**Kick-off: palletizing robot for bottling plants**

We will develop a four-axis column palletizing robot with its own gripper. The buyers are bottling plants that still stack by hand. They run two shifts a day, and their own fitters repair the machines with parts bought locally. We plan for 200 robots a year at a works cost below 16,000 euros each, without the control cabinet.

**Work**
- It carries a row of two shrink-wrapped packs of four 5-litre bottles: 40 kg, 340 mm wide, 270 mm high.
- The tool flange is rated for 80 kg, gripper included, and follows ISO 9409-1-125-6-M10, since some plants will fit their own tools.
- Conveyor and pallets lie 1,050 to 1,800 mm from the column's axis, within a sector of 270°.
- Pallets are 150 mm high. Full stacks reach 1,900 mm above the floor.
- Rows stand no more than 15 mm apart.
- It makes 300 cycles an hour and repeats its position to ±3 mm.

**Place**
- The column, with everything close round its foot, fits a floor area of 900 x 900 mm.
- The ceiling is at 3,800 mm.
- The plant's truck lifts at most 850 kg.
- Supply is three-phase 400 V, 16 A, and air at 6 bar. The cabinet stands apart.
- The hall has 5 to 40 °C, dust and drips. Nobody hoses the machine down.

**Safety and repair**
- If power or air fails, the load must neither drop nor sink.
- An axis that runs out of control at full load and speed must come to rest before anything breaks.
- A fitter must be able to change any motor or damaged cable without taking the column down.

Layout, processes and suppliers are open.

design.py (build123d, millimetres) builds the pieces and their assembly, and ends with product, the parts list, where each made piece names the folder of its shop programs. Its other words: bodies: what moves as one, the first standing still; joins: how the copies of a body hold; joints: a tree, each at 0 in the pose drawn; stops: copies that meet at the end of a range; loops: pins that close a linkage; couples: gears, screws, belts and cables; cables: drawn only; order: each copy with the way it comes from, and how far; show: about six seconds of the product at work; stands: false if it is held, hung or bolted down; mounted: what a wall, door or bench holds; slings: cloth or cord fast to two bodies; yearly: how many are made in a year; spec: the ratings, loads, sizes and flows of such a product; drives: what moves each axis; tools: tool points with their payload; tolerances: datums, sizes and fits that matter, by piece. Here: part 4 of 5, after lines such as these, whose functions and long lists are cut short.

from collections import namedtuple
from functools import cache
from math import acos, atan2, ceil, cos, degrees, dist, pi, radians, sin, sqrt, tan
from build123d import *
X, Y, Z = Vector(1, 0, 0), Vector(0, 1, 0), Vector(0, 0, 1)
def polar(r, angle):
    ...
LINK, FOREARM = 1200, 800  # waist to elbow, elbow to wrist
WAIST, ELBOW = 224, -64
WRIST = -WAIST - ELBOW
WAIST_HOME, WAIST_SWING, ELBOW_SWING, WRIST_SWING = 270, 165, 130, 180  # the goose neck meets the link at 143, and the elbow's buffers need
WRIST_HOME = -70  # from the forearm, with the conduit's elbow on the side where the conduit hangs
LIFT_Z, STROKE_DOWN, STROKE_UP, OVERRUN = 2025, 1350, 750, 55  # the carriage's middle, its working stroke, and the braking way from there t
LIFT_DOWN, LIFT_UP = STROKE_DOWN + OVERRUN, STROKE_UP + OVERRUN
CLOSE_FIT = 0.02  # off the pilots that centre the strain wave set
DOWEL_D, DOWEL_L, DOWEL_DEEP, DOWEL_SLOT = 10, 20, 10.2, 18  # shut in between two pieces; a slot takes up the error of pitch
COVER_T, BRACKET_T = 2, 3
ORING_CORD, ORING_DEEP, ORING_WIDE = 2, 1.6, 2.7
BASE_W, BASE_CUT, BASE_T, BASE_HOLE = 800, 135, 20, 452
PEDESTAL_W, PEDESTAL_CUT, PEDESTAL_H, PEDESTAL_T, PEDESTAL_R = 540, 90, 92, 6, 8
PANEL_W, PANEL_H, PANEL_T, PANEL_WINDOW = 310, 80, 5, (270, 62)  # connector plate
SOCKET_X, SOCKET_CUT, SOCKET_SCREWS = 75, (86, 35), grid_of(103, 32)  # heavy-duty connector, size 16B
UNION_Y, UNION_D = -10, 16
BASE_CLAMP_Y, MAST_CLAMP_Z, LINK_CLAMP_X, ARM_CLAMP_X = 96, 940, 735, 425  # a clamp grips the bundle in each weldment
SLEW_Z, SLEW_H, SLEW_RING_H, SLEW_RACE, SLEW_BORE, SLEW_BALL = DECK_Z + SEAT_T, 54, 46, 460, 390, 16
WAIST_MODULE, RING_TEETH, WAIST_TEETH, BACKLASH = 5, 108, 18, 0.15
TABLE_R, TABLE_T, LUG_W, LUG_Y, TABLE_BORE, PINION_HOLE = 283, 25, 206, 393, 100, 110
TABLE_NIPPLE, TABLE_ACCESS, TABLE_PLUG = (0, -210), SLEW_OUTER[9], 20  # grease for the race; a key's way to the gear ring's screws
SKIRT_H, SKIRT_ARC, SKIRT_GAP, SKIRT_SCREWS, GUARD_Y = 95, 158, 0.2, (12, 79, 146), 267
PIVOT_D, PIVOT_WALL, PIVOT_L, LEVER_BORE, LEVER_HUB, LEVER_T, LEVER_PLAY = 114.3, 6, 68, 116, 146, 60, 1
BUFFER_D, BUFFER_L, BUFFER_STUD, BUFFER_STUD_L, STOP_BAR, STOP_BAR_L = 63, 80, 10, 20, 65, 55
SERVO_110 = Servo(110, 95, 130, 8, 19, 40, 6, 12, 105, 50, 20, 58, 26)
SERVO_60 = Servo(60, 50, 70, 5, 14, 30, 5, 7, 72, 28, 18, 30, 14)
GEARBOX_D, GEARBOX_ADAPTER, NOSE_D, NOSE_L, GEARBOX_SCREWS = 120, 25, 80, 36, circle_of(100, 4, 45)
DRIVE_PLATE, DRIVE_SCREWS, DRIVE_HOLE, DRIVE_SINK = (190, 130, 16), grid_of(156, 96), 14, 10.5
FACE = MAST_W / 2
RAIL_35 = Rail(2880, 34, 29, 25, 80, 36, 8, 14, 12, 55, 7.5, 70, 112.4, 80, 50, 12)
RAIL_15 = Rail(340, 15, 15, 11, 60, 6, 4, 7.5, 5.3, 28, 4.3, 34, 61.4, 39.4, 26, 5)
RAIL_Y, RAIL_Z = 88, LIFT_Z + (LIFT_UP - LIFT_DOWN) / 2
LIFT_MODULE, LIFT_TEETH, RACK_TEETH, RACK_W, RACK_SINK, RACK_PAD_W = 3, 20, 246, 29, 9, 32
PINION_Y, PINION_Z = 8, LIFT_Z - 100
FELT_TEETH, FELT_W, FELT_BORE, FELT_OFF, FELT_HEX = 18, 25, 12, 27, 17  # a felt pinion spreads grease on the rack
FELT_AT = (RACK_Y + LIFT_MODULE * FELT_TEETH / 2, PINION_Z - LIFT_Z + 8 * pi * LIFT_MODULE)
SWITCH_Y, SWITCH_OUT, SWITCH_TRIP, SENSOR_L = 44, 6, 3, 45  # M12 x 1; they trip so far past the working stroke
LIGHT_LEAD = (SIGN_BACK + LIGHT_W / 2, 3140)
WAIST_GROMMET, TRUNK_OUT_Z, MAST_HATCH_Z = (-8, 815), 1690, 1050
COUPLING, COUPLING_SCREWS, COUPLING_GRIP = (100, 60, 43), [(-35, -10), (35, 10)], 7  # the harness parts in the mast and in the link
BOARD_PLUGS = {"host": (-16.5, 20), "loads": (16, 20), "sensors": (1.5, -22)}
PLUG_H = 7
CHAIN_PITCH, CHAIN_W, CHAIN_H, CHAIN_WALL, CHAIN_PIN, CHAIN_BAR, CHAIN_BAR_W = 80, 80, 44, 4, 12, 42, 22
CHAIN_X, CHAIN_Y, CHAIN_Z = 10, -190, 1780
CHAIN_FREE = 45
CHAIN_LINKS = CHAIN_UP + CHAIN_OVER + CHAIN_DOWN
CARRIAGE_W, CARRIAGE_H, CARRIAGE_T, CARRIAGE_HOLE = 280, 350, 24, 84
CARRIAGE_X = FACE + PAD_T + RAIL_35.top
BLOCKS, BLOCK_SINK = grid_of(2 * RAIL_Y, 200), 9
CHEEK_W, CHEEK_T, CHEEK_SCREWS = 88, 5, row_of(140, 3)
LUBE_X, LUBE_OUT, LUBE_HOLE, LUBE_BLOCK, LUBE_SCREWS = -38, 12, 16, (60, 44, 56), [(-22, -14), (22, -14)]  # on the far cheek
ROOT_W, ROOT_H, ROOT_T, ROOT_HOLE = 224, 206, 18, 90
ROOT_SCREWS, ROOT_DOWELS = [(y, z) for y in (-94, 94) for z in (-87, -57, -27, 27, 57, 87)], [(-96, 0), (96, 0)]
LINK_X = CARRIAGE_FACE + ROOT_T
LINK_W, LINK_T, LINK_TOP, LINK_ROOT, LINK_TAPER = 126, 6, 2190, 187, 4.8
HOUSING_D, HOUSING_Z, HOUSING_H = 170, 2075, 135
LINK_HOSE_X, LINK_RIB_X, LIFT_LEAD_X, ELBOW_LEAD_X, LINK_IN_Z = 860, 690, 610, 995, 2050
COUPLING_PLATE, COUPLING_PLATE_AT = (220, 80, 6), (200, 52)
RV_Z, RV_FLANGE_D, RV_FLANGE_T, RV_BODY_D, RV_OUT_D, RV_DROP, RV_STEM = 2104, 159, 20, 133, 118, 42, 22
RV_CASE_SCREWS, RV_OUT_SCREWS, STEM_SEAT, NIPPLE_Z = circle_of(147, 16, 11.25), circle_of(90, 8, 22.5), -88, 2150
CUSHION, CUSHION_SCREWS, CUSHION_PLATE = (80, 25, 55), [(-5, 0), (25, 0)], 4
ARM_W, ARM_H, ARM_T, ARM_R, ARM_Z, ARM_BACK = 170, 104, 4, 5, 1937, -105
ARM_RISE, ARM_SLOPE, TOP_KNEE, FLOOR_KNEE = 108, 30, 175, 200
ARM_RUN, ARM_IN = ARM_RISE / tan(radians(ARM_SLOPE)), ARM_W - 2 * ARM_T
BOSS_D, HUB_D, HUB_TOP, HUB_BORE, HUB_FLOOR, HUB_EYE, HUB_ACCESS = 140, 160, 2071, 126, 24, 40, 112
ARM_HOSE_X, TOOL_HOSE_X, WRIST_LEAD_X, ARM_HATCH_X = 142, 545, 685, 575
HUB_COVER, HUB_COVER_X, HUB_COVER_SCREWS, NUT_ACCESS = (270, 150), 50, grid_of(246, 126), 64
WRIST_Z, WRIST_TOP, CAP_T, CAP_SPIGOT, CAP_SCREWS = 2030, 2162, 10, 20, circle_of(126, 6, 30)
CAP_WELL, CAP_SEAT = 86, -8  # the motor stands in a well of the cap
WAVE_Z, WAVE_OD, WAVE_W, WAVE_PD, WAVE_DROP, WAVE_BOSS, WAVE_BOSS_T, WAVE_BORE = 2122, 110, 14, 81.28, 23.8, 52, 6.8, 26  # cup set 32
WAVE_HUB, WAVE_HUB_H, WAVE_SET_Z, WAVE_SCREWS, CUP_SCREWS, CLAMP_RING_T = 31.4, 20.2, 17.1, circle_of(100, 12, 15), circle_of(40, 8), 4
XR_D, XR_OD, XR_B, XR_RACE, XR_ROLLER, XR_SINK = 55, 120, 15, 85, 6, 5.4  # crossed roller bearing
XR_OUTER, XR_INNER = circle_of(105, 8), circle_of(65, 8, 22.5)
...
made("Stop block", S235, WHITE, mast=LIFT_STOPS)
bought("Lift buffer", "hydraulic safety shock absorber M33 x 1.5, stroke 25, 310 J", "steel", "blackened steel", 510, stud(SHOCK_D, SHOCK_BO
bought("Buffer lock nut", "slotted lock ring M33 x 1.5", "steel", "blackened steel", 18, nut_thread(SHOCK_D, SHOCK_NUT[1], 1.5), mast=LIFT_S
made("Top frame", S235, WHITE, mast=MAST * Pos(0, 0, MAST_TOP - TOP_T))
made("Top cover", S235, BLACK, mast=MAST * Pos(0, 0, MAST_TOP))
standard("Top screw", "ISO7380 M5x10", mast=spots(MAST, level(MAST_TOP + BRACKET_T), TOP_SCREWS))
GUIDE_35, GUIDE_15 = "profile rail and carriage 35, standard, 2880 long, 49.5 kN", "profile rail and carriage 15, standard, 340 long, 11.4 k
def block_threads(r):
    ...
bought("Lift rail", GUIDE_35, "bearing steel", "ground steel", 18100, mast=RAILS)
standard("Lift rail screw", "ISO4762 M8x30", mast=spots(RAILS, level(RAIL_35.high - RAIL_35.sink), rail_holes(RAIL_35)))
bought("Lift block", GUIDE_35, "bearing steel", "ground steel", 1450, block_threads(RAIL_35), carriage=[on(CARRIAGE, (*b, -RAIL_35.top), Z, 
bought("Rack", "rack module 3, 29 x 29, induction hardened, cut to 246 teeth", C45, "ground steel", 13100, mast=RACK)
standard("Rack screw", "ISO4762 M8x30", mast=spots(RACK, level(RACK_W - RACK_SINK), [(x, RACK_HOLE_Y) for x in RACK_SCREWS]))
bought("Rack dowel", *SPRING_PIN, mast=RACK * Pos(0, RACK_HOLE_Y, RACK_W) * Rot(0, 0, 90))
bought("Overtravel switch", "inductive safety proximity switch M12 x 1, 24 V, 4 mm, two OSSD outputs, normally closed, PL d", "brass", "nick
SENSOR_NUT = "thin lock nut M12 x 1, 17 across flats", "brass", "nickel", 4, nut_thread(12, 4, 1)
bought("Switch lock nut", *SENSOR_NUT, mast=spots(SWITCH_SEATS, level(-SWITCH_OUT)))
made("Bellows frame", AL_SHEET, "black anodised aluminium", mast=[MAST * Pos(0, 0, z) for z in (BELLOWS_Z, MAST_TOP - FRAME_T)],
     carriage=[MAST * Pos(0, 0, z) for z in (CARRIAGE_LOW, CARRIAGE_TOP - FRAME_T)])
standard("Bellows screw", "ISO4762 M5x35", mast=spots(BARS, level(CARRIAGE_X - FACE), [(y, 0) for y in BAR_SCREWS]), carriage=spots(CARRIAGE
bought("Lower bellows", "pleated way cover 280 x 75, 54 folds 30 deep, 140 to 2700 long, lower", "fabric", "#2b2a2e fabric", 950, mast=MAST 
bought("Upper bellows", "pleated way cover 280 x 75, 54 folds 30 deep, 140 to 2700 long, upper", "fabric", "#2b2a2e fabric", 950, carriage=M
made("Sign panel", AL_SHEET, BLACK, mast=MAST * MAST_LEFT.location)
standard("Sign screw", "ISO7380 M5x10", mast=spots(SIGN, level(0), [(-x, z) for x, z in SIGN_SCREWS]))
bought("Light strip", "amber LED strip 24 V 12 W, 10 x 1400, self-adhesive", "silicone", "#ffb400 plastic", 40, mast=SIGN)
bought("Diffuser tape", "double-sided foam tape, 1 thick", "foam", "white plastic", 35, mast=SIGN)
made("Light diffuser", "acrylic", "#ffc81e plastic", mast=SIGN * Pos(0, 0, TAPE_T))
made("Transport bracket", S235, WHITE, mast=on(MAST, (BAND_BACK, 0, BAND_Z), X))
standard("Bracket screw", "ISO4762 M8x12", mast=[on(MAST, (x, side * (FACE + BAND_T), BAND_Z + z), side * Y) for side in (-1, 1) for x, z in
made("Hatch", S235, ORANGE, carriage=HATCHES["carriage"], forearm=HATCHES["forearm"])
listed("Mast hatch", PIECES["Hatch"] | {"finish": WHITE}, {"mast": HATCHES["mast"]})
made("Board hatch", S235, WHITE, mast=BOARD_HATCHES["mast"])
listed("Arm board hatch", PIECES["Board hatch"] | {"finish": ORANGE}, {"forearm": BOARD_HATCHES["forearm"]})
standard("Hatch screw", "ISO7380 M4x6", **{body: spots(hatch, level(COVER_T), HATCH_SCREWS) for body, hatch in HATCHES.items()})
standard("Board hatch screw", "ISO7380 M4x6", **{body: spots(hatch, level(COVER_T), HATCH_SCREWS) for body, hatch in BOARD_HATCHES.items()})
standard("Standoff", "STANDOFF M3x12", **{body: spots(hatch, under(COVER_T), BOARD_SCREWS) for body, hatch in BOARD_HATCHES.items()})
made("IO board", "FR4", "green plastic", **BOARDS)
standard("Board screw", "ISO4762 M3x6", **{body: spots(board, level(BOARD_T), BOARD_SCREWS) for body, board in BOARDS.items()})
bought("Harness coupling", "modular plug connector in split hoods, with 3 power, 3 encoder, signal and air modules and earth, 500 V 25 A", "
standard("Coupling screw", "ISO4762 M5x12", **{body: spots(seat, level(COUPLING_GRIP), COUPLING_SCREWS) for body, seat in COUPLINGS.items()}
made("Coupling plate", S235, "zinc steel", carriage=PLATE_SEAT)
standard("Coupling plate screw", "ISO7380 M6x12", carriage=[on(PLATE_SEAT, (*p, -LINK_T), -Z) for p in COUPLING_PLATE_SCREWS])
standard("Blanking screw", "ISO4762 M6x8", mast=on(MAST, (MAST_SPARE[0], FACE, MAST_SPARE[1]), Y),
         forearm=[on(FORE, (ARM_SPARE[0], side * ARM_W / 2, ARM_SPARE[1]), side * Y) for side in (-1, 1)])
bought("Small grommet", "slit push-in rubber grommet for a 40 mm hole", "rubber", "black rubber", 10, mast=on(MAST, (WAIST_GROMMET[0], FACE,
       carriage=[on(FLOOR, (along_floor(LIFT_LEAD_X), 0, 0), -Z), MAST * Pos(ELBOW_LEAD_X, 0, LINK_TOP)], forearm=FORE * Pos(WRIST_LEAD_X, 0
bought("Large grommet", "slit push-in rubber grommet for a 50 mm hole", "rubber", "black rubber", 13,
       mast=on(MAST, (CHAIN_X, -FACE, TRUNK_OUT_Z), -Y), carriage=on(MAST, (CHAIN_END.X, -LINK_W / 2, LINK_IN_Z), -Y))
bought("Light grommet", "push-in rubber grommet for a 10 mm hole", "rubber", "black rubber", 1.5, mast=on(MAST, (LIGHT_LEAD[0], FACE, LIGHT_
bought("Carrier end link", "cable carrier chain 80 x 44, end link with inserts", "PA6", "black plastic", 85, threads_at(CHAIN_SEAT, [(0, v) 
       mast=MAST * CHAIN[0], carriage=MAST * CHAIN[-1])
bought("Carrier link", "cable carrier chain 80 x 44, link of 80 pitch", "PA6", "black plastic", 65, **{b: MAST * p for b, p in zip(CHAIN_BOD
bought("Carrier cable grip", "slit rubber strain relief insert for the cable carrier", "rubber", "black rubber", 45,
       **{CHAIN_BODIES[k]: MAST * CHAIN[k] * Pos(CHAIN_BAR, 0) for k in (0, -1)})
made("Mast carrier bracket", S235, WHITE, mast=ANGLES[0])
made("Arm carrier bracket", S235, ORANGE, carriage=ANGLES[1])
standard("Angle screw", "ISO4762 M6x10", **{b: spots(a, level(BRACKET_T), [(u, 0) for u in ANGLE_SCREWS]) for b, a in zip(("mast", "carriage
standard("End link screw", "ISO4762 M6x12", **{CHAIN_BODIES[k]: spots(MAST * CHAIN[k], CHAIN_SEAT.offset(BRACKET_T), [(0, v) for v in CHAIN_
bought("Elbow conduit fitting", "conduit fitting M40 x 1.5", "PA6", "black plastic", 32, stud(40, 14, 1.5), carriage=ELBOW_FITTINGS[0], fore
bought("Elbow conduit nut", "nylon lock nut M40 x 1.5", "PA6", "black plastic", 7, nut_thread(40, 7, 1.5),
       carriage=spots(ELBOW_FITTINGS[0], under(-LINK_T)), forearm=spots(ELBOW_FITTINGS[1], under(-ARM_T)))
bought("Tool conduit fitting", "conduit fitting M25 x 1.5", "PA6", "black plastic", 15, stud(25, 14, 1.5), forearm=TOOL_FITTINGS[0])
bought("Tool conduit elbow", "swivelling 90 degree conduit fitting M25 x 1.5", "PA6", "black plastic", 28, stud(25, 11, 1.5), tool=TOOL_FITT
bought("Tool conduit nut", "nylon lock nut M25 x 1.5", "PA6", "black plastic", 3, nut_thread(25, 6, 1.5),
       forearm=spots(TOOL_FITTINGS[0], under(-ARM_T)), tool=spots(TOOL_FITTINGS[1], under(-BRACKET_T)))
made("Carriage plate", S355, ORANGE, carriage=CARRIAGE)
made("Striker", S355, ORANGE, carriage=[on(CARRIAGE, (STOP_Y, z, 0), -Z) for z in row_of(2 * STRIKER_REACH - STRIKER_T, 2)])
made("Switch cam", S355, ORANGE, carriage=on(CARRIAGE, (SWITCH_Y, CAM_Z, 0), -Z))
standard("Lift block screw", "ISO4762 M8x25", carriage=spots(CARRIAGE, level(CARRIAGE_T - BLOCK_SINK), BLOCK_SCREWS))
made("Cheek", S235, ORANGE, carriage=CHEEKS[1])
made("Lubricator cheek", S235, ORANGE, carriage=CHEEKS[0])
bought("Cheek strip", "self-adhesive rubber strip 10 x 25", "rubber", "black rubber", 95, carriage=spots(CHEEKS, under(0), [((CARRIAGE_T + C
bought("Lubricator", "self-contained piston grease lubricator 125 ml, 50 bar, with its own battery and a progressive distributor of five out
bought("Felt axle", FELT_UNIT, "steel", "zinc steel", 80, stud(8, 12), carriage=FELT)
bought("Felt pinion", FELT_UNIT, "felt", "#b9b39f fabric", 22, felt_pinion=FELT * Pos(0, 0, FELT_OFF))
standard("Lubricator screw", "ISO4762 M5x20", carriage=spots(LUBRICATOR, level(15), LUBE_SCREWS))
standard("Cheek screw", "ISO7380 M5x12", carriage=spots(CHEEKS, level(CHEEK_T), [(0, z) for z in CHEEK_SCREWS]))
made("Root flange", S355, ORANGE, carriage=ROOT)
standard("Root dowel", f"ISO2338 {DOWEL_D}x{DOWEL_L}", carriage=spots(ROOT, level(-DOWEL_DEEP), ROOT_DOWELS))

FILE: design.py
standard("Root screw", "ISO4762 M12x40", carriage=spots(ROOT, level(ROOT_T), ROOT_SCREWS))
made("Link top", S235, ORANGE, carriage=MAST * Pos(LINK_X, 0, LINK_TOP - LINK_T))
made("Link side", S235, ORANGE, carriage=LINK_SIDES[0])
made("Link cable side", S235, ORANGE, carriage=LINK_SIDES[1])
made("Link floor", S235, ORANGE, carriage=FLOOR)
made("Link rib", S235, ORANGE, carriage=on(MAST, (LINK_RIB_X, 0, LINK_TOP - LINK_T - LINK_RIB_H / 2), X))
made("Elbow housing", S355, ORANGE, carriage=AT_ELBOW * Pos(0, 0, HOUSING_Z))
made("Elbow stop lug", S355, ORANGE, carriage=WEDGE)
bought("Elbow buffer", "polyurethane block buffer 80 x 25 x 55, 90 Shore A, on a steel plate, 260 J over 23 mm", "polyurethane rubber", "#b8651c rubber", 170, carriage=CUSHIONS)
standard("Buffer screw", "ISO4762 M6x12", carriage=spots(CUSHIONS, level(CUSHION_PLATE), CUSHION_SCREWS))
CYCLOIDAL = "cycloidal reducer 42, 120 to 1, 412 N m, with main bearings for a tilting moment of 1660 N m"
bought("Cycloidal reducer case", CYCLOIDAL, "alloy steel", "grey steel", 2200, carriage=AT_ELBOW * Pos(0, 0, RV_Z))
bought("Cycloidal reducer output", CYCLOIDAL, "alloy steel", "bright steel", 4100, threads_at(under(-RV_DROP), RV_OUT_SCREWS, 10, 19), forearm=FORE * Pos(0, 0, RV_Z - ARM_Z))
bought("Cycloidal reducer input", CYCLOIDAL, "alloy steel", "bright steel", 500, elbow_rotor=MOTORS["Elbow"])
standard("Input gear screw, thread lock", "ISO4762 M6x60", elbow_rotor=spots(MOTORS["Elbow"], under(STEM_SEAT)))
standard("Reducer screw", "ISO4762 M6x30", carriage=spots(AT_ELBOW, under(RV_Z - RV_FLANGE_T), RV_CASE_SCREWS))
standard("Reducer O-ring", f"ORING {RV_BODY_D}x{ORING_CORD}", carriage=AT_ELBOW * Pos(0, 0, RV_Z + ORING_DEEP / 2))
standard("Motor O-ring", f"ORING {SERVO_110.spigot}x{ORING_CORD}", carriage=MOTORS["Elbow"] * Pos(0, 0, -ORING_DEEP / 2))
GREASE_IN, GREASE_OUT = (AT_ELBOW * Pos(0, 0, HOUSING_Z) * seat.location for seat in GREASE_SEATS)
bought("Grease nipple", "grease nipple M6, DIN 71412 A, straight", "zinc steel", "zinc steel", 3.1, stud(6, 5.5), mast=TABLE * Pos(*TABLE_NIPPLE, TABLE_T), carriage=GREASE_IN)
bought("Grease relief", "grease pressure relief fitting M6, opens at 0.3 bar", "zinc steel", "zinc steel", 3, stud(6, 5.5), carriage=GREASE_OUT)

# ---- forearm and wrist
made("Forearm side", S235, ORANGE, forearm=[on(FORE, (0, y, 0), -Y) for y in (-ARM_IN / 2, ARM_W / 2)])
made("Forearm top", S235, ORANGE, forearm=FORE)
made("Forearm floor", S235, ORANGE, forearm=FORE)
made("Forearm end", S235, ORANGE, forearm=on(FORE, (ARM_BACK, 0, ARM_H / 2), X))
made("Forearm nose", S235, ORANGE, forearm=on(FORE, (FOREARM, 0, ARM_RISE + ARM_H / 2), -Y))
made("Forearm hub", S355, ORANGE, forearm=FORE)
standard("Hub screw", "ISO4762 M10x40", forearm=spots(FORE, under(HUB_SEAT - HUB_FLOOR), RV_OUT_SCREWS))
made("Hub cover", S235, ORANGE, forearm=on(FORE, (HUB_COVER_X, 0, 0), -Z))
standard("Hub cover screw", "ISO7380 M4x6", forearm=spots(FORE * Pos(HUB_COVER_X, 0), under(-COVER_T), HUB_COVER_SCREWS))
made("Elbow stop block", S355, ORANGE, forearm=FORE * Pos(0, 0, ARM_H))
made("Wrist housing", S355, ORANGE, forearm=AT_WRIST * Pos(0, 0, WRIST_Z))
made("Wrist cap", AL_PLATE, ORANGE, forearm=AT_WRIST * Pos(0, 0, WRIST_TOP))
standard("Wrist cap screw", "ISO4762 M5x20", forearm=spots(AT_WRIST, level(WRIST_TOP + CAP_T), CAP_SCREWS))
STRAIN_WAVE, CROSSED_ROLLER = "strain wave reducer, cup component set 32 with Oldham coupling, 80 to 1, 118 N m", "bolted crossed roller bearing 55 x 120 x 15, sealed both sides, greased for life, static 29.5 kN"
bought("Circular spline", STRAIN_WAVE, "cast iron", "grey steel", 445, forearm=WAVE)
bought("Flexspline", STRAIN_WAVE, "alloy steel", "bright steel", 178, tool=TOOL * Pos(0, 0, WAVE_Z - FLANGE_Z))
bought("Wave generator", STRAIN_WAVE, "bearing steel", "bright steel", 267, [threads_at(s, [(0, 0)], 4, (WAVE_HUB - SERVO_60.shaft) / 2)[0] for s in WAVE_SETS], wrist_rotor=WAVE)
standard("Set screw, thread lock", "ISO4026 M4x8", wrist_rotor=[WAVE * s.offset(8 - (WAVE_HUB - SERVO_60.shaft) / 2).location for s in WAVE_SETS])
standard("Spline screw", "ISO4762 M5x20", forearm=spots(WAVE, level(WAVE_W), WAVE_SCREWS))
made("Cup clamp ring", C45, "blackened steel", tool=TOOL * Pos(0, 0, CUP_SEAT + WAVE_BOSS_T))
standard("Cup screw", "ISO4762 M8x25", tool=spots(TOOL, level(CUP_SEAT + WAVE_BOSS_T + CLAMP_RING_T), CUP_SCREWS))
bought("Wrist bearing outer ring", CROSSED_ROLLER, "bearing steel", "ground steel", 631, forearm=AT_WRIST * Pos(0, 0, WRIST_Z))
bought("Wrist bearing inner ring", CROSSED_ROLLER, "bearing steel", "ground steel", 369, threads_at(under(0), XR_INNER, 5, XR_B), tool=TOOL * Pos(0, 0, XR_SEAT))
standard("Outer ring screw", "ISO4762 M5x20", forearm=spots(AT_WRIST, under(WRIST_Z + XR_SINK), XR_OUTER))
standard("Inner ring screw", "ISO4762 M5x25", tool=spots(TOOL, under(FLANGE_SINK), XR_INNER))
bought("Wrist seal", "rotary shaft seal 55 x 72 x 8, type A, nbr", "rubber", "black rubber", 20, forearm=AT_WRIST * Pos(0, 0, SEAL_Z))
made("Tool flange", C45, "blackened steel", tool=TOOL)

# ---- clamp
made("Tool adapter", AL_PLATE, ANODISED, tool=TOOL)
standard("Flange dowel", f"ISO2338 {DOWEL_D}x{DOWEL_L}", tool=TOOL * Pos(*FLANGE_PIN, -DOWEL_DEEP))
standard("Flange screw", "ISO4762 M10x30", tool=spots(TOOL, under(ADAPTER_SINK - ADAPTER_T), FLANGE_SCREWS))
made("Side beam", AL_PROFILE, ANODISED, tool=SIDE_BEAMS)
made("Cross beam", AL_PROFILE, ANODISED, tool=[on(TOOL, (side * CROSS_X, 0, BEAM_Z), Y) for side in (-1, 1)])

made("Cylinder plate", AL_PLATE, ANODISED, tool=on(TOOL, (CYL_X - CYL_PLATE_T, 0, BEAM_Z), X))
BEAM_SEAT = face_at((BEAM_W / 2 - BEAM_SINK, 0, 0), X, Z)
standard("Beam screw", "ISO4762 M8x45", tool=spots(SIDE_BEAMS, BEAM_SEAT, BEAM_SCREWS[:4]))
standard("Cylinder plate screw", "ISO4762 M8x45", tool=spots(SIDE_BEAMS, BEAM_SEAT, BEAM_SCREWS[4:]))
standard("Adapter screw", "ISO4762 M8x35", tool=spots(TOOL, level(0), ADAPTER_SCREWS))
bought("Beam cap", "end cap for profile 40 x 80", "PA6", "black plastic", 30, tool=spots(SIDE_BEAMS, level(BEAM_L / 2)) + spots(SIDE_BEAMS, under(-BEAM_L / 2)))
for d, seats in ((8, spots(TOOL, level(-ADAPTER_T - SLOT_LIP), ADAPTER_SCREWS) + spots(TOOL, under(BEAM_UNDER + SLOT_LIP), SPACER_BOLTS)),
                 (4, spots(JAW_RAILS, level(-SLOT_LIP), rail_holes(RAIL_15)) + spots([VALVE_SEAT, BOX_SEAT], level(-SLOT_LIP), VALVE_SCREWS)
                  + spots(HOSE_SEAT, level(-SLOT_LIP), HOSE_PLATE_SCREWS))):
    bought(f"Slot nut M{d}", f"T-slot nut for profile, slot 8, M{d}, drop-in with ball, steel", "mild steel", "zinc steel", 13, threads_at(level(1.2), [(0, 0)], d, 7.6), tool=seats)
AIR_CYLINDER = "ISO air cylinder 63 x 100, magnetic piston, 1870 N at 6 bar"
bought("Air cylinder body", AIR_CYLINDER, "aluminium", ANODISED, 1650,
       threads_at(level(0), CYL_SCREWS, 8, 16) + [threads_at(s, [(0, 0)], 3, 6)[0] for s in REED_SEATS]
       + [threads_at(s, [(0, 0)], CYL_PORT, 10, 1.337)[0] for s in CYL_PORT_SEATS], tool=CYLINDER)
bought("Air cylinder rod", AIR_CYLINDER, "chromed steel C45", "chrome", 670, stud(16, CYL_AM, 1.5, CYL_WH + CYL_AM), jaw=CYLINDER * Pos(0, 0, CYL_STROKE))
bought("Cylinder switch", "magnetic cylinder sensor 24 V, PNP", "PA6", "black plastic", 4, tool=REEDS)
standard("Switch screw", "ISO4762 M3x10", tool=spots(REEDS, level(REED[2])))
standard("Cylinder screw", "ISO4762 M8x35", tool=spots(CYLINDER, level(CYL_PLATE_T), CYL_SCREWS))
bought("Push-in elbow", "push-in elbow G3/8, 8 mm tube, with a 4 mm branch, swivelling, 10 bar", "brass", "nickel", 35, stud(CYL_PORT, 8, 1.337), tool=OPEN_PORT)
bought("Check valve", "pilot-operated check valve G3/8, 8 mm tube, with gauge port and manual bleed, 10 bar", "aluminium", ANODISED, 70,
       stud(CYL_PORT, 8, 1.337) + threads_at(GAUGE_SEAT, [(0, 0)], GAUGE_D, 8, 0.907), tool=GRIP_PORT)
bought("Pressure switch", "pressure sensor G1/8, 24 V, PNP, set to 4.5 bar", "brass", "nickel", 40, stud(GAUGE_D, 6.5, 0.907), tool=GRIP_PORT * GAUGE_SEAT.location)
made("Rod lug", S355, "zinc steel", jaw=TOOL * Pos(ROD_LUG_X, 0, HEAD_Z))
standard("Rod nut", "ISO4035 M16x1.5", jaw=CYLINDER * Pos(0, 0, CYL_STROKE + CYL_WH + ROD_LUG[0]))
standard("Lug screw", "ISO4762 M8x25", jaw=spots(TOOL * Pos(ROD_LUG_X, 0), under(HEAD_Z - HEAD_T), ROD_LUG_SCREWS))
bought("Clamp rail", GUIDE_15, "bearing steel", "blackened steel", 490, tool=JAW_RAILS)
standard("Clamp rail screw", "ISO4762 M4x20", tool=spots(JAW_RAILS, level(RAIL_15.high - RAIL_15.sink), rail_holes(RAIL_15)))
bought("Clamp block", GUIDE_15, "bearing steel", "ground steel", 180, block_threads(RAIL_15), jaw=spots(TOOL, under(BEAM_UNDER), JAW_BLOCKS))
made("Slide plate", AL_SHEET, ANODISED, jaw=TOOL * Pos(0, 0, HEAD_Z - HEAD_T))
standard("Clamp block screw", "ISO4762 M4x16", jaw=spots(TOOL, under(HEAD_Z - HEAD_T), JAW_BLOCK_SCREWS))
made("Jaw head", AL_PLATE, ANODISED, jaw=TOOL * Pos(JAW_HEAD_X, 0, HEAD_Z - HEAD_T))
standard("Jaw head screw", "ISO4762 M8x30", jaw=spots(TOOL, level(HEAD_Z), JAW_HEAD_BOLTS))
made("Spacer bar", AL_PLATE, ANODISED, tool=[TOOL * Pos(SPACER_X, side * BEAM_Y, BEAM_UNDER) for side in (-1, 1)])
standard("Spacer screw", "ISO4762 M8x50", tool=spots(TOOL, under(BEAM_UNDER - SPACER[2] + SPACER_SINK), SPACER_BOLTS))
made("Jaw", S355, WHITE, tool=JAWS["tool"])
made("Moving jaw", S355, WHITE, jaw=JAWS["jaw"])
standard("Jaw screw", "ISO4762 M10x30", tool=spots(JAWS["tool"], level(JAW_T), JAW_SCREWS["tool"]), jaw=[on(JAWS["jaw"], (*p, 0), -Z) for p in JAW_SCREWS["jaw"]])
made("Jaw pad", "rubber NBR", "#e79aa6 rubber", **{body: spots(jaw, under(0), [(x, 0) for x in JAW_PADS]) for body, jaw in JAWS.items()})
bought("Pack sensor", "capacitive proximity sensor M12 x 1, 24 V, 8 mm", "brass", "nickel", 25, stud(12, SENSOR_L - 8, 1), jaw=PACK_SENSOR)
bought("Sensor lock nut", *SENSOR_NUT, jaw=spots(PACK_SENSOR, under(-SENSOR_OUT - JAW_T)))
bought("Solenoid valve", "pneumatic solenoid valve 5/2, 24 V DC 3 W, two coils, on a sub-base with check valve, throttle silencers and 8 mm push-in ports", "aluminium", "black plastic", 290, tool=VALVE_SEAT)
standard("Valve screw", "ISO4762 M4x35", tool=spots(VALVE_SEAT, level(VALVE[2]), VALVE_SCREWS))
bought("Sensor box", "sensor distribution box, four M8 sockets and a plugged trunk", "PA6", "black plastic", 120, tool=BOX_SEAT)
standard("Sensor box screw", "ISO4762 M4x30", tool=spots(BOX_SEAT, level(SENSOR_BOX[2]), VALVE_SCREWS))
made("Conduit plate", S235, BLACK, tool=HOSE_SEAT)
standard("Conduit plate screw", "ISO7380 M4x12", tool=spots(HOSE_SEAT, level(BRACKET_T), HOSE_PLATE_SCREWS))


def copies(name, piece):
    return [place * piece for _, place in PLACES[name]]


def screws(name):
    """The copies of a standard screw, in the size that the parts list gives."""
    kind, size = PIECES[name]["bought"].split(" M")
    maker = {"ISO4762": make_cap_screw, "ISO7380": make_button_screw, "ISO10642": make_countersunk_screw, "ISO4026": make_set_screw}[kind]
    return copies(name, maker(*map(int, size.split("x"))))


# ================================================================ cables
Corner = namedtuple("Corner", "body at reach")  # reach: how far before and after the corner the bend runs


def corners(body, frame, *points, reach=45):
    return [Corner(body, (frame * Pos(*p)).position, reach) for p in points]


def lane(route, offset):
    """A cable's own way beside the middle of a bundle."""
    ways = [(b.at - a.at).normalized() for a, b in zip(route, route[1:])]
    shifted = []
    for corner, a, b in zip(route, ways[:1] + ways, ways + ways[-1:]):
        lean = offset.dot(b) / (1 + a.dot(b))
        shifted.append(corner._replace(at=corner.at + offset - a * lean))
        offset = offset - (a + b) * lean
    return shifted


def xyz(v):
    return [round(c, 4) for c in v]


def cable(name, d, route, finish="black rubber"):
    through = []
    for k, (a, b) in enumerate(zip(route, route[1:])):
        leg = b.at - a.at
        start, end = a.reach * (k > 0), leg.length - b.reach * (k < len(route) - 2)
        if end - start > 5:
            marks = [(a.body, start), (b.body, end)]
        else:
            marks = [(a.body, 0 if k == 0 else leg.length if k == len(route) - 2 else leg.length * a.reach / (a.reach + b.reach))]
        through += [[body, xyz(a.at + leg.normalized() * s), xyz(leg.normalized())] for body, s in marks]
    return {"name": name, "d": d, "finish": finish, "through": through}


ARCH_Z, ARCH_R, SOCKET_Z, RIB_Z = 2492, 240, BASE_T + PEDESTAL_H / 2, LINK_TOP - LINK_T - LINK_RIB_H / 2
LOOP_Z = MAST_CLAMP_Z + 110  # the waist motor's pair turns back above the clamp, so that its plugs take no twist
UP_MAST = (corners("base", BASE, (0, BASE_CLAMP_Y + 40, SOCKET_Z), (0, 0, SOCKET_Z))  # twists on the waist's axis, between the two clamps
           + corners("mast", MAST, (0, 0, MAST_CLAMP_Z - 30), (0, 0, MAST_CLAMP_Z + 30), reach=18))


def at_coupling(body, way):
    """Into a coupling (-1) or out of it (1)."""
    return corners(body, COUPLINGS[body], *[(way * (COUPLING[0] / 2 + x), 0, COUPLING[2] / 2 - 2) for x in (0, 48)])[::way]


TO_COUPLING = UP_MAST + at_coupling("mast", -1)
TO_LINK = (at_coupling("mast", 1) + corners("mast", MAST, (CHAIN_X, 0, TRUNK_OUT_Z), (CHAIN_X, CHAIN_Y, TRUNK_OUT_Z))
           + [corners(body, MAST * link, (0, 0, 0))[0] for body, link in zip(CHAIN_BODIES, CHAIN)]
           + corners("carriage", MAST * CHAIN[-1], (CHAIN_PITCH, 0, 0), reach=5)
           + corners("carriage", MAST, (CHAIN_END.X, CHAIN_Y, LINK_IN_Z), (CHAIN_END.X, 15, LINK_IN_Z)) + at_coupling("carriage", -1))
TO_RIB = at_coupling("carriage", 1) + corners("carriage", MAST, (LINK_RIB_X - 10, 0, RIB_Z), (LINK_CLAMP_X + 50, 0, RIB_Z), reach=30)
ARCH = (corners("carriage", MAST, (LINK_HOSE_X, 0, ARCH_Z), reach=ARCH_R) + corners("forearm", FORE, (ARM_HOSE_X + 65, 0, ARCH_Z - ARM_Z), reach=ARCH_R)
        + corners("forearm", FORE, (ARM_HOSE_X, 0, ARM_H + 65), reach=35))
TO_FOREARM = corners("carriage", MAST, (LINK_HOSE_X, 0, RIB_Z)) + ARCH + corners("forearm", FORE, (ARM_HOSE_X, 0, 22), reach=62)
TO_FOREARM += corners("forearm", FORE, (ARM_CLAMP_X - 50, 0, ARM_LANE), (ARM_CLAMP_X + 50, 0, ARM_LANE), reach=38)
WRIST_LOOP = corners("forearm", FORE, (TOOL_HOSE_X, 0, 325), (715, 130, 325), (955, -15, 258), reach=88) + corners("tool", TOOL_FITTINGS[1], (160, 0, SWIVEL_R), reach=100)
INTO_CLAMP = corners("forearm", FORE, (TOOL_HOSE_X, 0, ARM_LANE), reach=30) + WRIST_LOOP + corners("tool", TOOL_FITTINGS[1], (0, 0, SWIVEL_R), reach=SWIVEL_R)
INTO_CLAMP += corners("tool", TOOL, (*HOSE_AT, BEAM_Z), (-60, TUBE_Y, BEAM_Z), reach=30)  # tied to the side beam from here on; the ties aren't drawn
Lead = namedtuple("Lead", "d x waist carrier link arm", defaults=[None] * 3)  # x at the base's sockets, and its place across each bundle that it runs in
LEADS = {"Waist power": Lead(12, 100, (6.2, -8.3)),
         "Waist encoder": Lead(7, -48, (12.8, -1.4)),
         "Mast signals": Lead(7, -98, (-7.7, 10.3)),
         "Mast earth": Lead(3, 48, (6.2, -0.8)),
         "Overtravel 1": Lead(4, -106, (2.7, -0.2)),
         "Overtravel 2": Lead(4, -112, (0.1, -3.2)),
         "Lift power": Lead(12, 84, (-5.8, -8.7), (5.1, 5.4), (21, -1)),
         "Lift encoder": Lead(7, -58, (-12, 4.8), (-8.8, 4.5), (21, 9.5)),
         "Elbow power": Lead(9, 68, (-4.6, 1.8), (2.8, -8.4), (2.5, 6.3)),
         "Elbow encoder": Lead(7, -68, (-1.2, 12.8), (9.4, -3.1), (-7.5, -2.1)),
         "Link earth": Lead(3, 44, (13.5, -6.4), (8.8, -8), (-9.4, 2.5)),
         "Wrist power": Lead(7, 56, (5.7, 11.6), (-9.6, -2.4), (-0.5, -1.1), (4.5, -2.7)),
         "Wrist encoder": Lead(7, -78, (-12.7, -2.2), (-5.4, -8.3), (-5.4, 5.5), (-2.2, -4.8)),
         "Arm signals": Lead(7, -88, (2.6, 5.3), (-3.6, 9.2), (3.1, -7.1), (3.2, 4.2)),
         "Air": Lead(8, 0, (10.8, 6.1), (-2.1, -1.5), (7.2, -0.8), (-4.1, 2.5)),
         "Forearm earth": Lead(3, 40, (8.5, 1.1), (1.1, 11.7), (-6.2, -7.4), (-6.7, -2.7))}


def way_in(frame, *way):
    """A direction in the frame's axes."""
    return (frame * Pos(*way)).position - frame.position


def lead(name, route, stretch=""):
    return cable(name + stretch, LEADS[name].d, route, "blue plastic" if name == "Air" else "#8fb620 plastic" if "earth" in name else "black rubber")


def from_base(name, route):
    x, across = LEADS[name].x, way_in(MAST, *LEADS[name].waist)
    y, z = PEDESTAL_W / 2 + PANEL_T - (18 if x else 20), SOCKET_Z + (0 if x else UNION_Y)
    return corners("base", BASE, (x, y, z), (x, y - 45, z)) + lane(route, Vector(across.X, 0, across.Y))


def from_link(name):
    """From the link's coupling through its clamp, and on through the forearm's if the lead goes there."""
    link, arm = LEADS[name][-2:]
    return lane(TO_RIB, way_in(COUPLINGS["carriage"], 0, *link)) + (lane(TO_FOREARM, way_in(MAST, *arm)) if arm else [])

def motor_cables(axis, route, body, frame, way_out, stand_off):
    """Power with brake, and encoder, side by side through a grommet."""
    power, leads = LEADS[f"{axis} power"].d, []
    for name, side, (plug, way) in zip((f"{axis} power", f"{axis} encoder"), (4, -0.5 - power / 2), servo_plugs(SERVOS[axis][0])):
        tail = corners(body, frame, *way_out(side), reach=3.8 * power) + corners(body, MOTORS[axis], Vector(plug) + way * stand_off, plug, reach=3.8 * power)
        leads.append(lead(name, route(name) + tail))
    return leads


def to_board(body, plug, stand_off):
    return corners(body, BOARDS[body], (*BOARD_PLUGS[plug], PLUG_H + stand_off), (*BOARD_PLUGS[plug], PLUG_H), reach=min(stand_off, 40))


def from_sensor(body, seat):
    return corners(body, seat, (0, 0, -SENSOR_L), (0, 0, -SENSOR_L - 60))


def to_valve(port):
    x, y, z = VALVE_MOUTHS[port]
    return corners("tool", VALVE_SEAT, (x, y - 40, z), (x, y, z), reach=38)


def to_box(port, drop):
    x, y, z = BOX_MOUTHS[port]
    return corners("tool", BOX_SEAT, (x, y - drop, z), (x, y, z), reach=24)


def under_beam(port, dy):
    x = VALVE_X + VALVE_PORTS[port]
    return corners("tool", TOOL, (x, TUBE_Y + dy, BEAM_Z), reach=x - CYL_X) + corners("tool", TOOL, (x, TUBE_Y + dy, BEAM_UNDER - 38), reach=36) + to_valve(port)


def to_earth(body):
    x, z = TAG_NECK + TAG_SLEEVE + 20, TOOTHED_T + TAG_BARREL / 2
    return corners(body, EARTHS[body], (x, 0, 52), (x, 0, z), (TAG_NECK + 4, 0, z), reach=20)


def arm_harness():
    gx, gz = WAIST_GROMMET
    turning_back = UP_MAST + corners("mast", MAST, (0, 0, LOOP_Z))
    leads = motor_cables("Waist", lambda name: from_base(name, turning_back), "mast", MAST,
                         lambda s: [(85 - s, 65, LOOP_Z), (85 - s, 65, MAST_CLAMP_Z), (gx - s, 65, gz), (gx - s, FACE + 75, gz)], 130)
    for name in (name for name in LEADS if LEADS[name].carrier):
        leads += [lead(name, from_base(name, TO_COUPLING), ", base"), lead(name, lane(TO_LINK, way_in(COUPLINGS["mast"], 0, *LEADS[name].carrier)), ", carrier")]
    leads += motor_cables("Lift", lambda name: from_link(name)[:1], "carriage", MAST, lambda s: [(LIFT_LEAD_X - 7, s, RIB_Z), (LIFT_LEAD_X + 7, s, PINION_Z + 30)], 60)
    leads += motor_cables("Elbow", from_link, "carriage", MAST, lambda s: [(LINK_HOSE_X, s + 35, RIB_Z), (ELBOW_LEAD_X, s, RIB_Z), (ELBOW_LEAD_X, s, LINK_TOP + 50)], 50)
    leads += motor_cables("Wrist", from_link, "forearm", FORE, lambda s: [(ARM_HATCH_X, s - 45, ARM_LANE), (WRIST_LEAD_X, s, ARM_LANE), (WRIST_LEAD_X, s, 250)], 55)
    back = PEDESTAL_W / 2 + PANEL_T - 18
    return leads + [
        lead("Mast signals", from_base("Mast signals", UP_MAST) + to_board("mast", "host", 105)),
        lead("Arm signals", from_link("Arm signals") + to_board("forearm", "host", 45)),
        lead("Air", from_link("Air") + lane(INTO_CLAMP, X * -4) + under_beam(1, 0)),
        cable("Light", 4, corners("mast", MAST, *[(LIGHT_LEAD[0], FACE + y, LIGHT_LEAD[1]) for y in (BRACKET_T, -60)]) + to_board("mast", "loads", 40)),
        lead("Overtravel 1", from_base("Overtravel 1", turning_back) + corners("mast", MAST, (30, 95, LOOP_Z)) + from_sensor("mast", SWITCH_SEATS[0])[::-1]),
        lead("Overtravel 2", from_base("Overtravel 2", UP_MAST) + from_sensor("mast", SWITCH_SEATS[1])[::-1]),
        cable("Base earth", 3, corners("base", BASE, *[(SOCKET_X + 37, y, SOCKET_Z - 12) for y in (back, back - 40)], reach=15) + to_earth("base"), "#8fb620 plastic"),
        lead("Mast earth", from_base("Mast earth", UP_MAST) + to_earth("mast")),
        lead("Link earth", from_link("Link earth") + to_earth("carriage")),
        lead("Forearm earth", from_link("Forearm earth") + to_earth("forearm"))]


def clamp_harness():
    drop = 57
    low, high = BEAM_Z + BOX_MOUTHS[0][1] - drop, BEAM_UNDER - 14
    leads = [cable("Valve coils", 5, to_board("forearm", "loads", 20)[::-1] + lane(INTO_CLAMP, Vector(3, 3)) + under_beam(0, -7)),
             cable("Clamp sensors", 5, to_board("forearm", "sensors", 20)[::-1] + lane(INTO_CLAMP, Vector(3, -3))
                   + corners("tool", TOOL, (VALVE_X, TUBE_Y + 6, BEAM_Z), (VALVE_X, TUBE_Y + 6, low), reach=30) + to_box(2, drop)),
             cable("Pack sensor", 4, from_sensor("jaw", PACK_SENSOR) + corners("tool", TOOL, (-BEAM_L / 2 - 40, TUBE_Y, high), (-CROSS_X, 60, high))
                   + corners("tool", TOOL, (68, 60, high), (68, 60, low), reach=20) + to_box(3, drop)),
             cable("Grip pressure", 3, corners("tool", GRIP_PORT * GAUGE_SEAT.location, (0, 0, PRESSURE_L)) + to_box(4, 30)),
             cable("Pilot air", 4, corners("tool", OPEN_PORT, (0, 0, ELBOW_TOP), (0, 0, ELBOW_TOP + 24), reach=22)
                   + corners("tool", GRIP_PORT, Vector(PILOT_MOUTH) + X * 30, PILOT_MOUTH, reach=22), "blue plastic")]
    for k, (name, seat) in enumerate(zip(("Jaw shut", "Jaw open"), REEDS)):
        start = corners("tool", seat, (REED[0] / 2, 0, 3), (REED[0] / 2 + 20, 0, 3), reach=18)
        leads.append(cable(name, 3, start + [start[1]._replace(at=start[1].at - Z * 88)] + to_box(k, 30)))
    for k, (port, straight) in enumerate(((GRIP_PORT, 34), (OPEN_PORT, 64))):
        tube = corners("tool", port, ELBOW_MOUTH, Vector(ELBOW_MOUTH) + X * straight, reach=34) + to_valve(k + 2)
        leads.append(cable(f"Cylinder air {'AB'[k]}", 8, tube, "blue plastic"))
    return leads


def grease_lines():
    """To the four blocks and the felt pinion's axle."""
    back, end = CARRIAGE_T / 2 + LUBE_X + LUBE_OUT, BLOCKS[-1][1] - RAIL_35.block_l / 2
    outlets = [(y, z * end / abs(z), dx, z * 2.5 / abs(z)) for (y, z), dx in zip(BLOCKS, (4, 4, 0, 0))] + [(FELT_AT[0], FELT_AT[1] + FELT_HEX / 2, -4.5, 2)]
    return [cable(f"Grease line {k + 1}", 4, corners("carriage", CARRIAGE, (-CARRIAGE_W / 2 - CHEEK_T, dz, back + dx), (y, dz, back + dx), (y, z, back + dx), reach=18), "white plastic")
            for k, (y, z, dx, dz) in enumerate(outlets)]


def conduits():
    elbow = corners("carriage", ELBOW_FITTINGS[0], (0, 0, ELBOW_HOSE.high)) + ARCH + corners("forearm", ELBOW_FITTINGS[1], (0, 0, ELBOW_HOSE.high))
    wrist = corners("forearm", TOOL_FITTINGS[0], (0, 0, TOOL_HOSE.high)) + WRIST_LOOP + corners("tool", TOOL_FITTINGS[1], (SWIVEL_R + SWIVEL_SOCKET, 0, SWIVEL_R))
    return [cable("Elbow conduit", ELBOW_HOSE.d, elbow, "black plastic"), cable("Wrist conduit", TOOL_HOSE.d, wrist, "black plastic")]


# ================================================================ joins and joints
def named(name, body=None):
    return [f"{name}-{k + 1}" for k, (on_body, _) in enumerate(PLACES[name]) if body in (None, on_body)]


def joined(how, host, *names):
    """Joins each copy to the nearest copy of the host on its body."""
    pairs = []
    for name in names:
        for k, (body, place) in enumerate(PLACES[name]):
            near = [((p.position - place.position).length, j) for j, (b, p) in enumerate(PLACES[host]) if b == body]
            pairs += [[f"{name}-{k + 1}", f"{host}-{min(near)[1] + 1}", how]] if near else []
    return pairs


JOINS = [
    # The mast's pads are stitch-welded over a third of their length, on the tube's convex face; base and mast are stress-relieved before machining
    # MAG seams; the elbow's lug and the strikers are bevelled and welded right through. Bevels and beads aren't drawn
    *joined("weld", "Base plate", "Pedestal front", "Pedestal rear", "Base rib"), *joined("weld", "Pedestal front", "Pedestal rear"),
    *joined("weld", "Deck", "Pedestal front", "Pedestal rear", "Base rib", "Seat ring", "Lever pivot", "Buffer block"),
    *joined("weld", "Mast tube", "Mast foot", "Rail pad", "Rack pad", "Stop block", "Bellows bar", "Top frame"),
    *joined("weld", "Connector plate", "Cable bar"), *joined("weld", "Pinion guard", "Guard floor"), *joined("weld", "Carriage plate", "Striker", "Switch cam"),
    *[seam for wall in ("Link top", "Link side", "Link cable side") for seam in joined("weld", wall, "Root flange", "Link rib", "Elbow housing")],
    *joined("weld", "Link top", "Link side", "Link cable side"),
    *joined("weld", "Link floor", "Link side", "Link cable side", "Root flange", "Elbow housing", "Elbow stop lug"),
    *joined("weld", "Forearm floor", "Forearm side", "Forearm end", "Forearm nose", "Forearm hub", "Wrist housing"),
    *joined("weld", "Forearm top", "Forearm side", "Forearm end", "Forearm nose", "Forearm hub", "Wrist housing", "Elbow stop block"),
    *joined("weld", "Forearm end", "Forearm side"), *joined("weld", "Forearm nose", "Forearm side"),
    *[[f"{axis} pinion-1", f"{axis} gearbox output-1", "press"] for axis in GEARBOXES],  # warmed to 150 C and shrunk on
    *joined("press", "Turntable", "Drive dowel", "Foot pin", "Zero hole plug"), *joined("press", "Carriage plate", "Drive dowel"),
    *joined("press", "Rack pad", "Rack dowel"), *joined("press", "Board hatch", "Standoff"), *joined("press", "Arm board hatch", "Standoff"),
    *joined("press", "Wrist housing", "Wrist seal"), *joined("press", "Side beam", "Beam cap"),
    *joined("snap", "Mast tube", "Light grommet"),
    *[[g, f"{wall}-1", "snap"] for g, wall in zip(named("Small grommet") + named("Large grommet"), ("Mast tube", "Link floor", "Link top", "Forearm top", "Mast tube", "Link cable side"))],
    *[[f"{axis} gearbox input-1", f"{axis} motor rotor-1", "clamp"] for axis in GEARBOXES],
    ["Cheek strip-1", "Lubricator cheek-1", "glue"], ["Cheek strip-2", "Cheek-1", "glue"], *joined("press", "Carrier end link", "Carrier cable grip"),
    *joined("glue", "Jaw", "Jaw pad"), *joined("glue", "Moving jaw", "Jaw pad"),
    *joined("glue", "Sign panel", "Light strip", "Diffuser tape"), *joined("glue", "Diffuser tape", "Light diffuser"),
    # the cuffs hold by self-adhesive hook-and-loop tape, so that a bellows comes off for service
    *[[f"{which} bellows-1", f"Bellows frame-{k}", "glue"] for which, frames in (("Lower", (1, 3)), ("Upper", (2, 4))) for k in frames],
]


def joint(name, kind, parent, child, frame, **more):
    return {"name": name, "type": kind, "on": parent, "moves": child, "at": xyz(frame.position), "axis": xyz(Plane(frame).z_dir)} | more


CHAIN_PINS = [MAST * link * Rot(180, 0, 0) for link in CHAIN]
JOINTS = [
    joint("waist", "hinge", "base", "mast", Pos(0, 0, SLEW_Z + SLEW_H / 2), range=[WAIST_HOME - WAIST + way * WAIST_SWING for way in (-1, 1)]),
    joint("lift", "slide", "mast", "carriage", MAST * Pos(CARRIAGE_X, 0, LIFT_Z), range=[-LIFT_DOWN, LIFT_UP]),
    joint("elbow", "hinge", "carriage", "forearm", AT_ELBOW * Pos(0, 0, RV_Z), range=[way * ELBOW_SWING - ELBOW for way in (-1, 1)]),
    joint("wrist", "hinge", "forearm", "tool", AT_WRIST * Pos(0, 0, WRIST_Z), range=[WRIST_HOME - WRIST + way * WRIST_SWING for way in (-1, 1)]),
    joint("jaw", "slide", "tool", "jaw", on(TOOL, (ROD_LUG_X, 0, BEAM_Z), X), range=[0, CYL_STROKE]),
    joint("stop lever", "hinge", "base", "stop lever", LEVER * Pos(0, 0, LEVER_T / 2), range=[-LEVER_PLAY, LEVER_PLAY]),
    joint("felt pinion", "hinge", "carriage", "felt pinion", FELT * Pos(0, 0, FELT_OFF + FELT_W / 2)),
    *[joint(f"{axis.lower()} pinion", "hinge", SERVOS[axis][1], f"{axis.lower()} pinion", frame) for axis, frame in zip(GEARBOXES, DRIVES)],
    *[joint(f"{axis.lower()} rotor", "hinge", SERVOS[axis][1], f"{axis.lower()} rotor", frame) for axis, frame in MOTORS.items()],
    *[joint(CHAIN_BODIES[k], "hinge", CHAIN_BODIES[k - 1], CHAIN_BODIES[k], CHAIN_PINS[k], range=[way * CHAIN_FREE - chain_bends()[k] for way in (-1, 1)], limp=True)
      for k in range(1, CHAIN_LINKS - 1)],
]
ELBOW_RATIO, WRIST_RATIO = 120, 80
COUPLES = [
    {"follows": "waist pinion", "drive": "waist", "ratio": RING_TEETH / WAIST_TEETH, "between": ["Waist pinion-1", "Slewing gear ring-1"]},
    {"follows": "lift pinion", "drive": "lift", "ratio": 360 / (pi * LIFT_MODULE * LIFT_TEETH), "between": ["Lift pinion-1", "Rack-1"]},
    {"follows": "felt pinion", "drive": "lift", "ratio": -360 / (pi * LIFT_MODULE * FELT_TEETH), "between": ["Felt pinion-1", "Rack-1"]},
    *[{"follows": f"{axis.lower()} rotor", "drive": f"{axis.lower()} pinion", "ratio": GEARBOXES[axis][0], "between": [f"{axis} gearbox input-1", f"{axis} gearbox output-1"], "unit": True}
      for axis in GEARBOXES],
    {"follows": "elbow rotor", "drive": "elbow", "ratio": ELBOW_RATIO, "between": ["Cycloidal reducer input-1", "Cycloidal reducer output-1"], "unit": True},
    {"follows": "wrist rotor", "drive": "wrist", "ratio": -WRIST_RATIO, "between": ["Wave generator-1", "Flexspline-1"], "unit": True},
]
RATINGS = {"waist": (1400, 3000, 75), "lift": (4400, 9000, 600), "elbow": (230, 690, 150), "wrist": (70, 210, 225)}  # at the joint: rated, peak, speed


def seats(datum, *features, position=0.03):
    """The face that a piece seats on, and a point on the skin of each of its fits."""
    return {"general": "ISO 2768-mK", "datums": [xyz(datum), xyz(features[0][0])],
            "features": [{"at": xyz(at), "size": size, "position": position, "ra": 1.6} for at, size in features]}


TOLERANCES = {
    **{name: seats((NOSE_D / 2 + 10, 0, DRIVE_PLATE[2]), ((NOSE_D / 2, 0, 8), "H7")) for name in ("Drive plate", "Lift drive plate")},
    "Elbow housing": seats((RV_FLANGE_D / 2, 0, RV_SEAT), ((RV_BODY_D / 2, 0, RV_SEAT + 12), "H7"), ((SERVO_110.spigot / 2, 0, HOUSING_H - 4), "H7")),
    "Forearm hub": seats((RV_OUT_D / 4, 0, HUB_SEAT), ((RV_OUT_D / 2, 0, HUB_SEAT + 2), "H7")),
    "Wrist housing": seats((XR_OD / 2 - 2, 0, XR_B), ((XR_OD / 2, 0, 8), "H7"), ((WAVE_OD / 2, 0, WRIST_H - 12), "H7")),
    "Wrist cap": seats((BOSS_D / 2 - 2, 0, 0), (((WAVE_OD - CLOSE_FIT) / 2, 0, -8), "js6"), ((SERVO_60.spigot / 2, 0, CAP_SEAT - 2), "H6")),
    "Tool flange": seats((XR_RACE / 2 - 5, 0, XR_SEAT), (((XR_D - CLOSE_FIT) / 2, 0, XR_SEAT + 8), "js6"), (((WAVE_BORE - CLOSE_FIT) / 2, 0, CUP_SEAT + 2), "js6"),
                         ((FLANGE_RECESS / 2, 0, 3), "H7")),
}


# ================================================================ order of assembly
def put(*names, body=None, way=Z, frame=None, travel=80):
    """Steps for the copies of each piece in turn; the way is in the piece's own axes, or in the frame's."""
    steps = []
    for name in names:
        ways = {}
        for k, (on_body, place) in enumerate(PLACES[name]):
            if body in (None, on_body):
                ways.setdefault(tuple(xyz(way_in(frame or place, way))), []).append(f"{name}-{k + 1}")
        steps += [{"put": together, "from": list(out), "travel": travel} for out, together in ways.items()]
    return steps


def singly(steps):
    return [step | {"put": [copy]} for step in steps for copy in step["put"]]


def unit(*names, way=Z, travel=150):
    """The parts of one bought unit."""
    return [put(names[0], way=way, travel=travel)[0] | {"put": [copy for name in names if name in PLACES for copy in named(name)]}]


def group(name, steps, frame, way, travel):
    return [{"group": name, "steps": steps}, {"put": [f"@{name}"], "from": xyz(way_in(frame, way)), "travel": travel}]


def motor(axis):
    return unit(*(f"{axis} motor {part}" for part in ("stator", "rotor", "brake", "encoder")))


def reached_in(copy_names, seat, *moves):
    """Goes in through a hatch; the moves lead out, in the seat's axes."""
    return {"put": copy_names, "path": [xyz(way_in(seat, *move)) for move in moves]}


def cable_clamp(where, *moves):
    return reached_in([f"{where} cable clamp-1"], CLAMPS[where].seat, (0, 0, 12), *moves)


def earth_point(body, *moves):
    layers = (["Earth contact washer"], ["Earth terminal", "Earth terminal sleeve"], ["Earth lock washer"], ["Earth screw"])
    return [reached_in([copy for name in names for copy in named(name, body)], EARTHS[body], *moves) for names in layers]


def pinion_drive(axis, frame, plate, key):
    body, shaft = SERVOS[axis][1], f"{axis.lower()} pinion"
    bench = [*put(plate), *unit(*(f"{axis} gearbox {part}" for part in ("case", "adapter", "output", "input"))), *put("Gearbox screw, thread lock", body=body),
             *put(key), *put(f"{axis} pinion", way=-Z), *put("Pinion retainer", "Retainer screw, thread lock", body=shaft),
             *motor(axis), *put(f"{axis} motor screw", travel=260), *put("Clamp hub screw", body=f"{axis.lower()} rotor", travel=120)]
    return group(f"{axis.lower()} drive", bench, frame, Z, 150) + put("Jack screw, thread lock", body=body, travel=30) + put("Drive plate washer", "Drive plate screw", body=body)


def board_hatch(name, body):
    bench = [*put(name), *put("Standoff", body=body, way=-Z, travel=30), *put("IO board", "Board screw", body=body, travel=30)]
    return group(f"{body} board", bench, BOARD_HATCHES[body], Z, 80) + put("Board hatch screw", body=body)


ORDER = [
    # The harness comes ready made in three lengths (base, carrier, arm), which are plugged together at the couplings; it has no steps of its own
    # the base is welded and painted, then anchored
    *group("base weldment", [*put("Base plate", "Pedestal front", "Pedestal rear", "Base rib", "Deck", "Seat ring", "Lever pivot", "Buffer block", frame=BASE, travel=150),
                             *put("Waist buffer", travel=BUFFER_STUD_L + 2), *earth_point("base", (0, 0, 20), (0, -120, 0), (0, 0, 90), (150, 0, 0))], BASE, Z, 100),
    *put("Floor anchor", "Anchor washer", "Anchor nut"),
    *group("connector plate", [*put("Connector plate"), *put("Cable bar", way=-Y), *put("Base cable clamp"),
                               *put("Power connector", "Signal connector", "Connector screw", "Air union")], PANEL, Z, 250),
    *put("Panel screw", "Stop lever"), *unit("Slewing gear ring", "Slewing inner ring"), *put("Gear ring screw"),
    # the mast
    *group("mast weldment", [*put("Mast foot", "Mast tube", "Rail pad", "Rack pad", "Bellows bar"), *put("Stop block", body="mast", frame=MAST, way=X),
                             *put("Top frame"), *earth_point("mast", (0, 0, 20), (0, -20, 0), (0, 0, 300)), cable_clamp("Mast", (0, MAST_HATCH_Z - MAST_CLAMP_Z, 0), (0, 0, -200)),
                             *group("turntable", [*put("Turntable", "Drive dowel", body="mast"), *put("Waist stop lug", "Cable sleeve", way=-Z, travel=120),
                                                  *put("Stop lug screw", "Sleeve screw, thread lock")], BASE, -Z, 100),
                             *put("Foot pin", "Foot screw")], BASE, Z, 150),
    *put("Turntable screw", "Access plug", "Zero hole plug", "Grease nipple", body="mast"), *pinion_drive("Waist", DRIVES[0], "Drive plate", "Waist pinion key"),
    *put("Skirt", way=Vector(sin(radians(SKIRT_ARC / 2)), 0, -cos(radians(SKIRT_ARC / 2))), travel=400),
    *group("guard", [*put("Pinion guard"), *put("Guard floor", way=-Z)], MAST, Y, 200), *put("Skirt screw"),
    *put("Lift buffer", "Buffer lock nut"), *put("Harness coupling", "Coupling screw", body="mast", travel=300),
    *put("Overtravel switch", "Switch lock nut", "Small grommet", "Large grommet", "Light grommet", body="mast"), *put("Rack", "Rack screw", "Rack dowel", "Lift rail", "Lift rail screw"),
    *[{"put": [f"Lift block-{k + 1}"], "path": [[0, 0, RAIL_Z + RAIL_35.length / 2 + RAIL_35.block_l - LIFT_Z - z], xyz((*polar(150, WAIST), 0))]} for k, (_, z) in enumerate(BLOCKS)],
    *put("Bellows frame", body="mast", way=X, travel=120), *put("Bellows screw", body="mast"),
    # the carriage and the inner link
    *group("carriage", [*put("Carriage plate", "Striker", "Switch cam", "Root dowel", "Drive dowel", body="carriage"), *unit("Felt axle", "Felt pinion"),
                        *put("Bellows frame", body="carriage", way=-X), *put("Bellows screw", body="carriage")], MAST, X, 150),
    *put("Lift block screw"), *pinion_drive("Lift", DRIVES[1], "Lift drive plate", "Pinion key"),
    *group("inner link", [*put("Link top"), *put("Link rib", "Link side", "Link cable side", way=-Y, travel=200), *put("Link floor", way=-Z), *put("Elbow housing", way=X, travel=150), *put("Root flange", way=-Z),
                          *put("Elbow stop lug", way=-Z), *put("Elbow buffer", "Buffer screw"),
                          reached_in(["Coupling plate-1"], PLATE_SEAT, (0, 0, (LINK_IN - COUPLING_PLATE[2]) / 2), (0, 42, 0), (-350, 0, 0)), *put("Coupling plate screw"),
                          *put("Harness coupling", "Coupling screw", body="carriage", travel=160),
                          cable_clamp("Link", (0, LINK_HOSE_X - LINK_CLAMP_X, 0), (0, 0, 220)), *earth_point("carriage", (0, 0, 20), (-30, 0, 0), (0, 0, 200)),
                          *put("Grease nipple", "Grease relief", "Small grommet", "Large grommet", "Elbow conduit fitting", body="carriage"),
                          *put("Elbow conduit nut", body="carriage", travel=220), *put("Reducer O-ring", way=-Z, travel=120),
                          *unit("Cycloidal reducer case", "Cycloidal reducer output", way=-Z, travel=220), *put("Reducer screw", travel=140)], MAST, X, 400),
    *put("Root screw", "Motor O-ring"),
    *group("elbow motor", [*motor("Elbow"), *put("Cycloidal reducer input", way=-Z), *put("Input gear screw, thread lock", travel=120)], BASE, Z, 150), *put("Elbow motor screw", travel=200),
    # the forearm, with the wrist built into it on the bench
    *group("forearm", [*put("Forearm floor", "Forearm top"), *put("Forearm hub", "Wrist housing", travel=240), *put("Forearm nose", way=X), *put("Forearm end", way=-Z),
                       *put("Forearm side", way=Y, travel=240), *put("Elbow stop block"),
                       cable_clamp("Forearm", (0, ARM_HATCH_X - ARM_CLAMP_X, 0), (0, 0, 240)), *earth_point("forearm", (0, 0, 240)),
                       *put("Small grommet", "Elbow conduit fitting", "Tool conduit fitting", body="forearm"), *put("Elbow conduit nut", "Tool conduit nut", body="forearm", travel=240),
                       *put("Wrist seal", way=-Z, travel=200), *unit("Wrist bearing outer ring", "Wrist bearing inner ring", way=-Z), *put("Outer ring screw"),
                       *put("Tool flange", way=-Z, travel=200), *put("Inner ring screw", "Circular spline", "Spline screw", "Flexspline", "Cup clamp ring", "Cup screw"),
                       *group("wrist drive", [*put("Wrist cap"), *motor("Wrist"), *put("Wrist motor screw", travel=120), *put("Wave generator", way=-Z), *put("Set screw, thread lock")], BASE, Z, 80),
                       *put("Wrist cap screw")], BASE, -Z, 200),
    *put("Hub screw", travel=180), *put("Hub cover", "Hub cover screw"), *board_hatch("Arm board hatch", "forearm"),
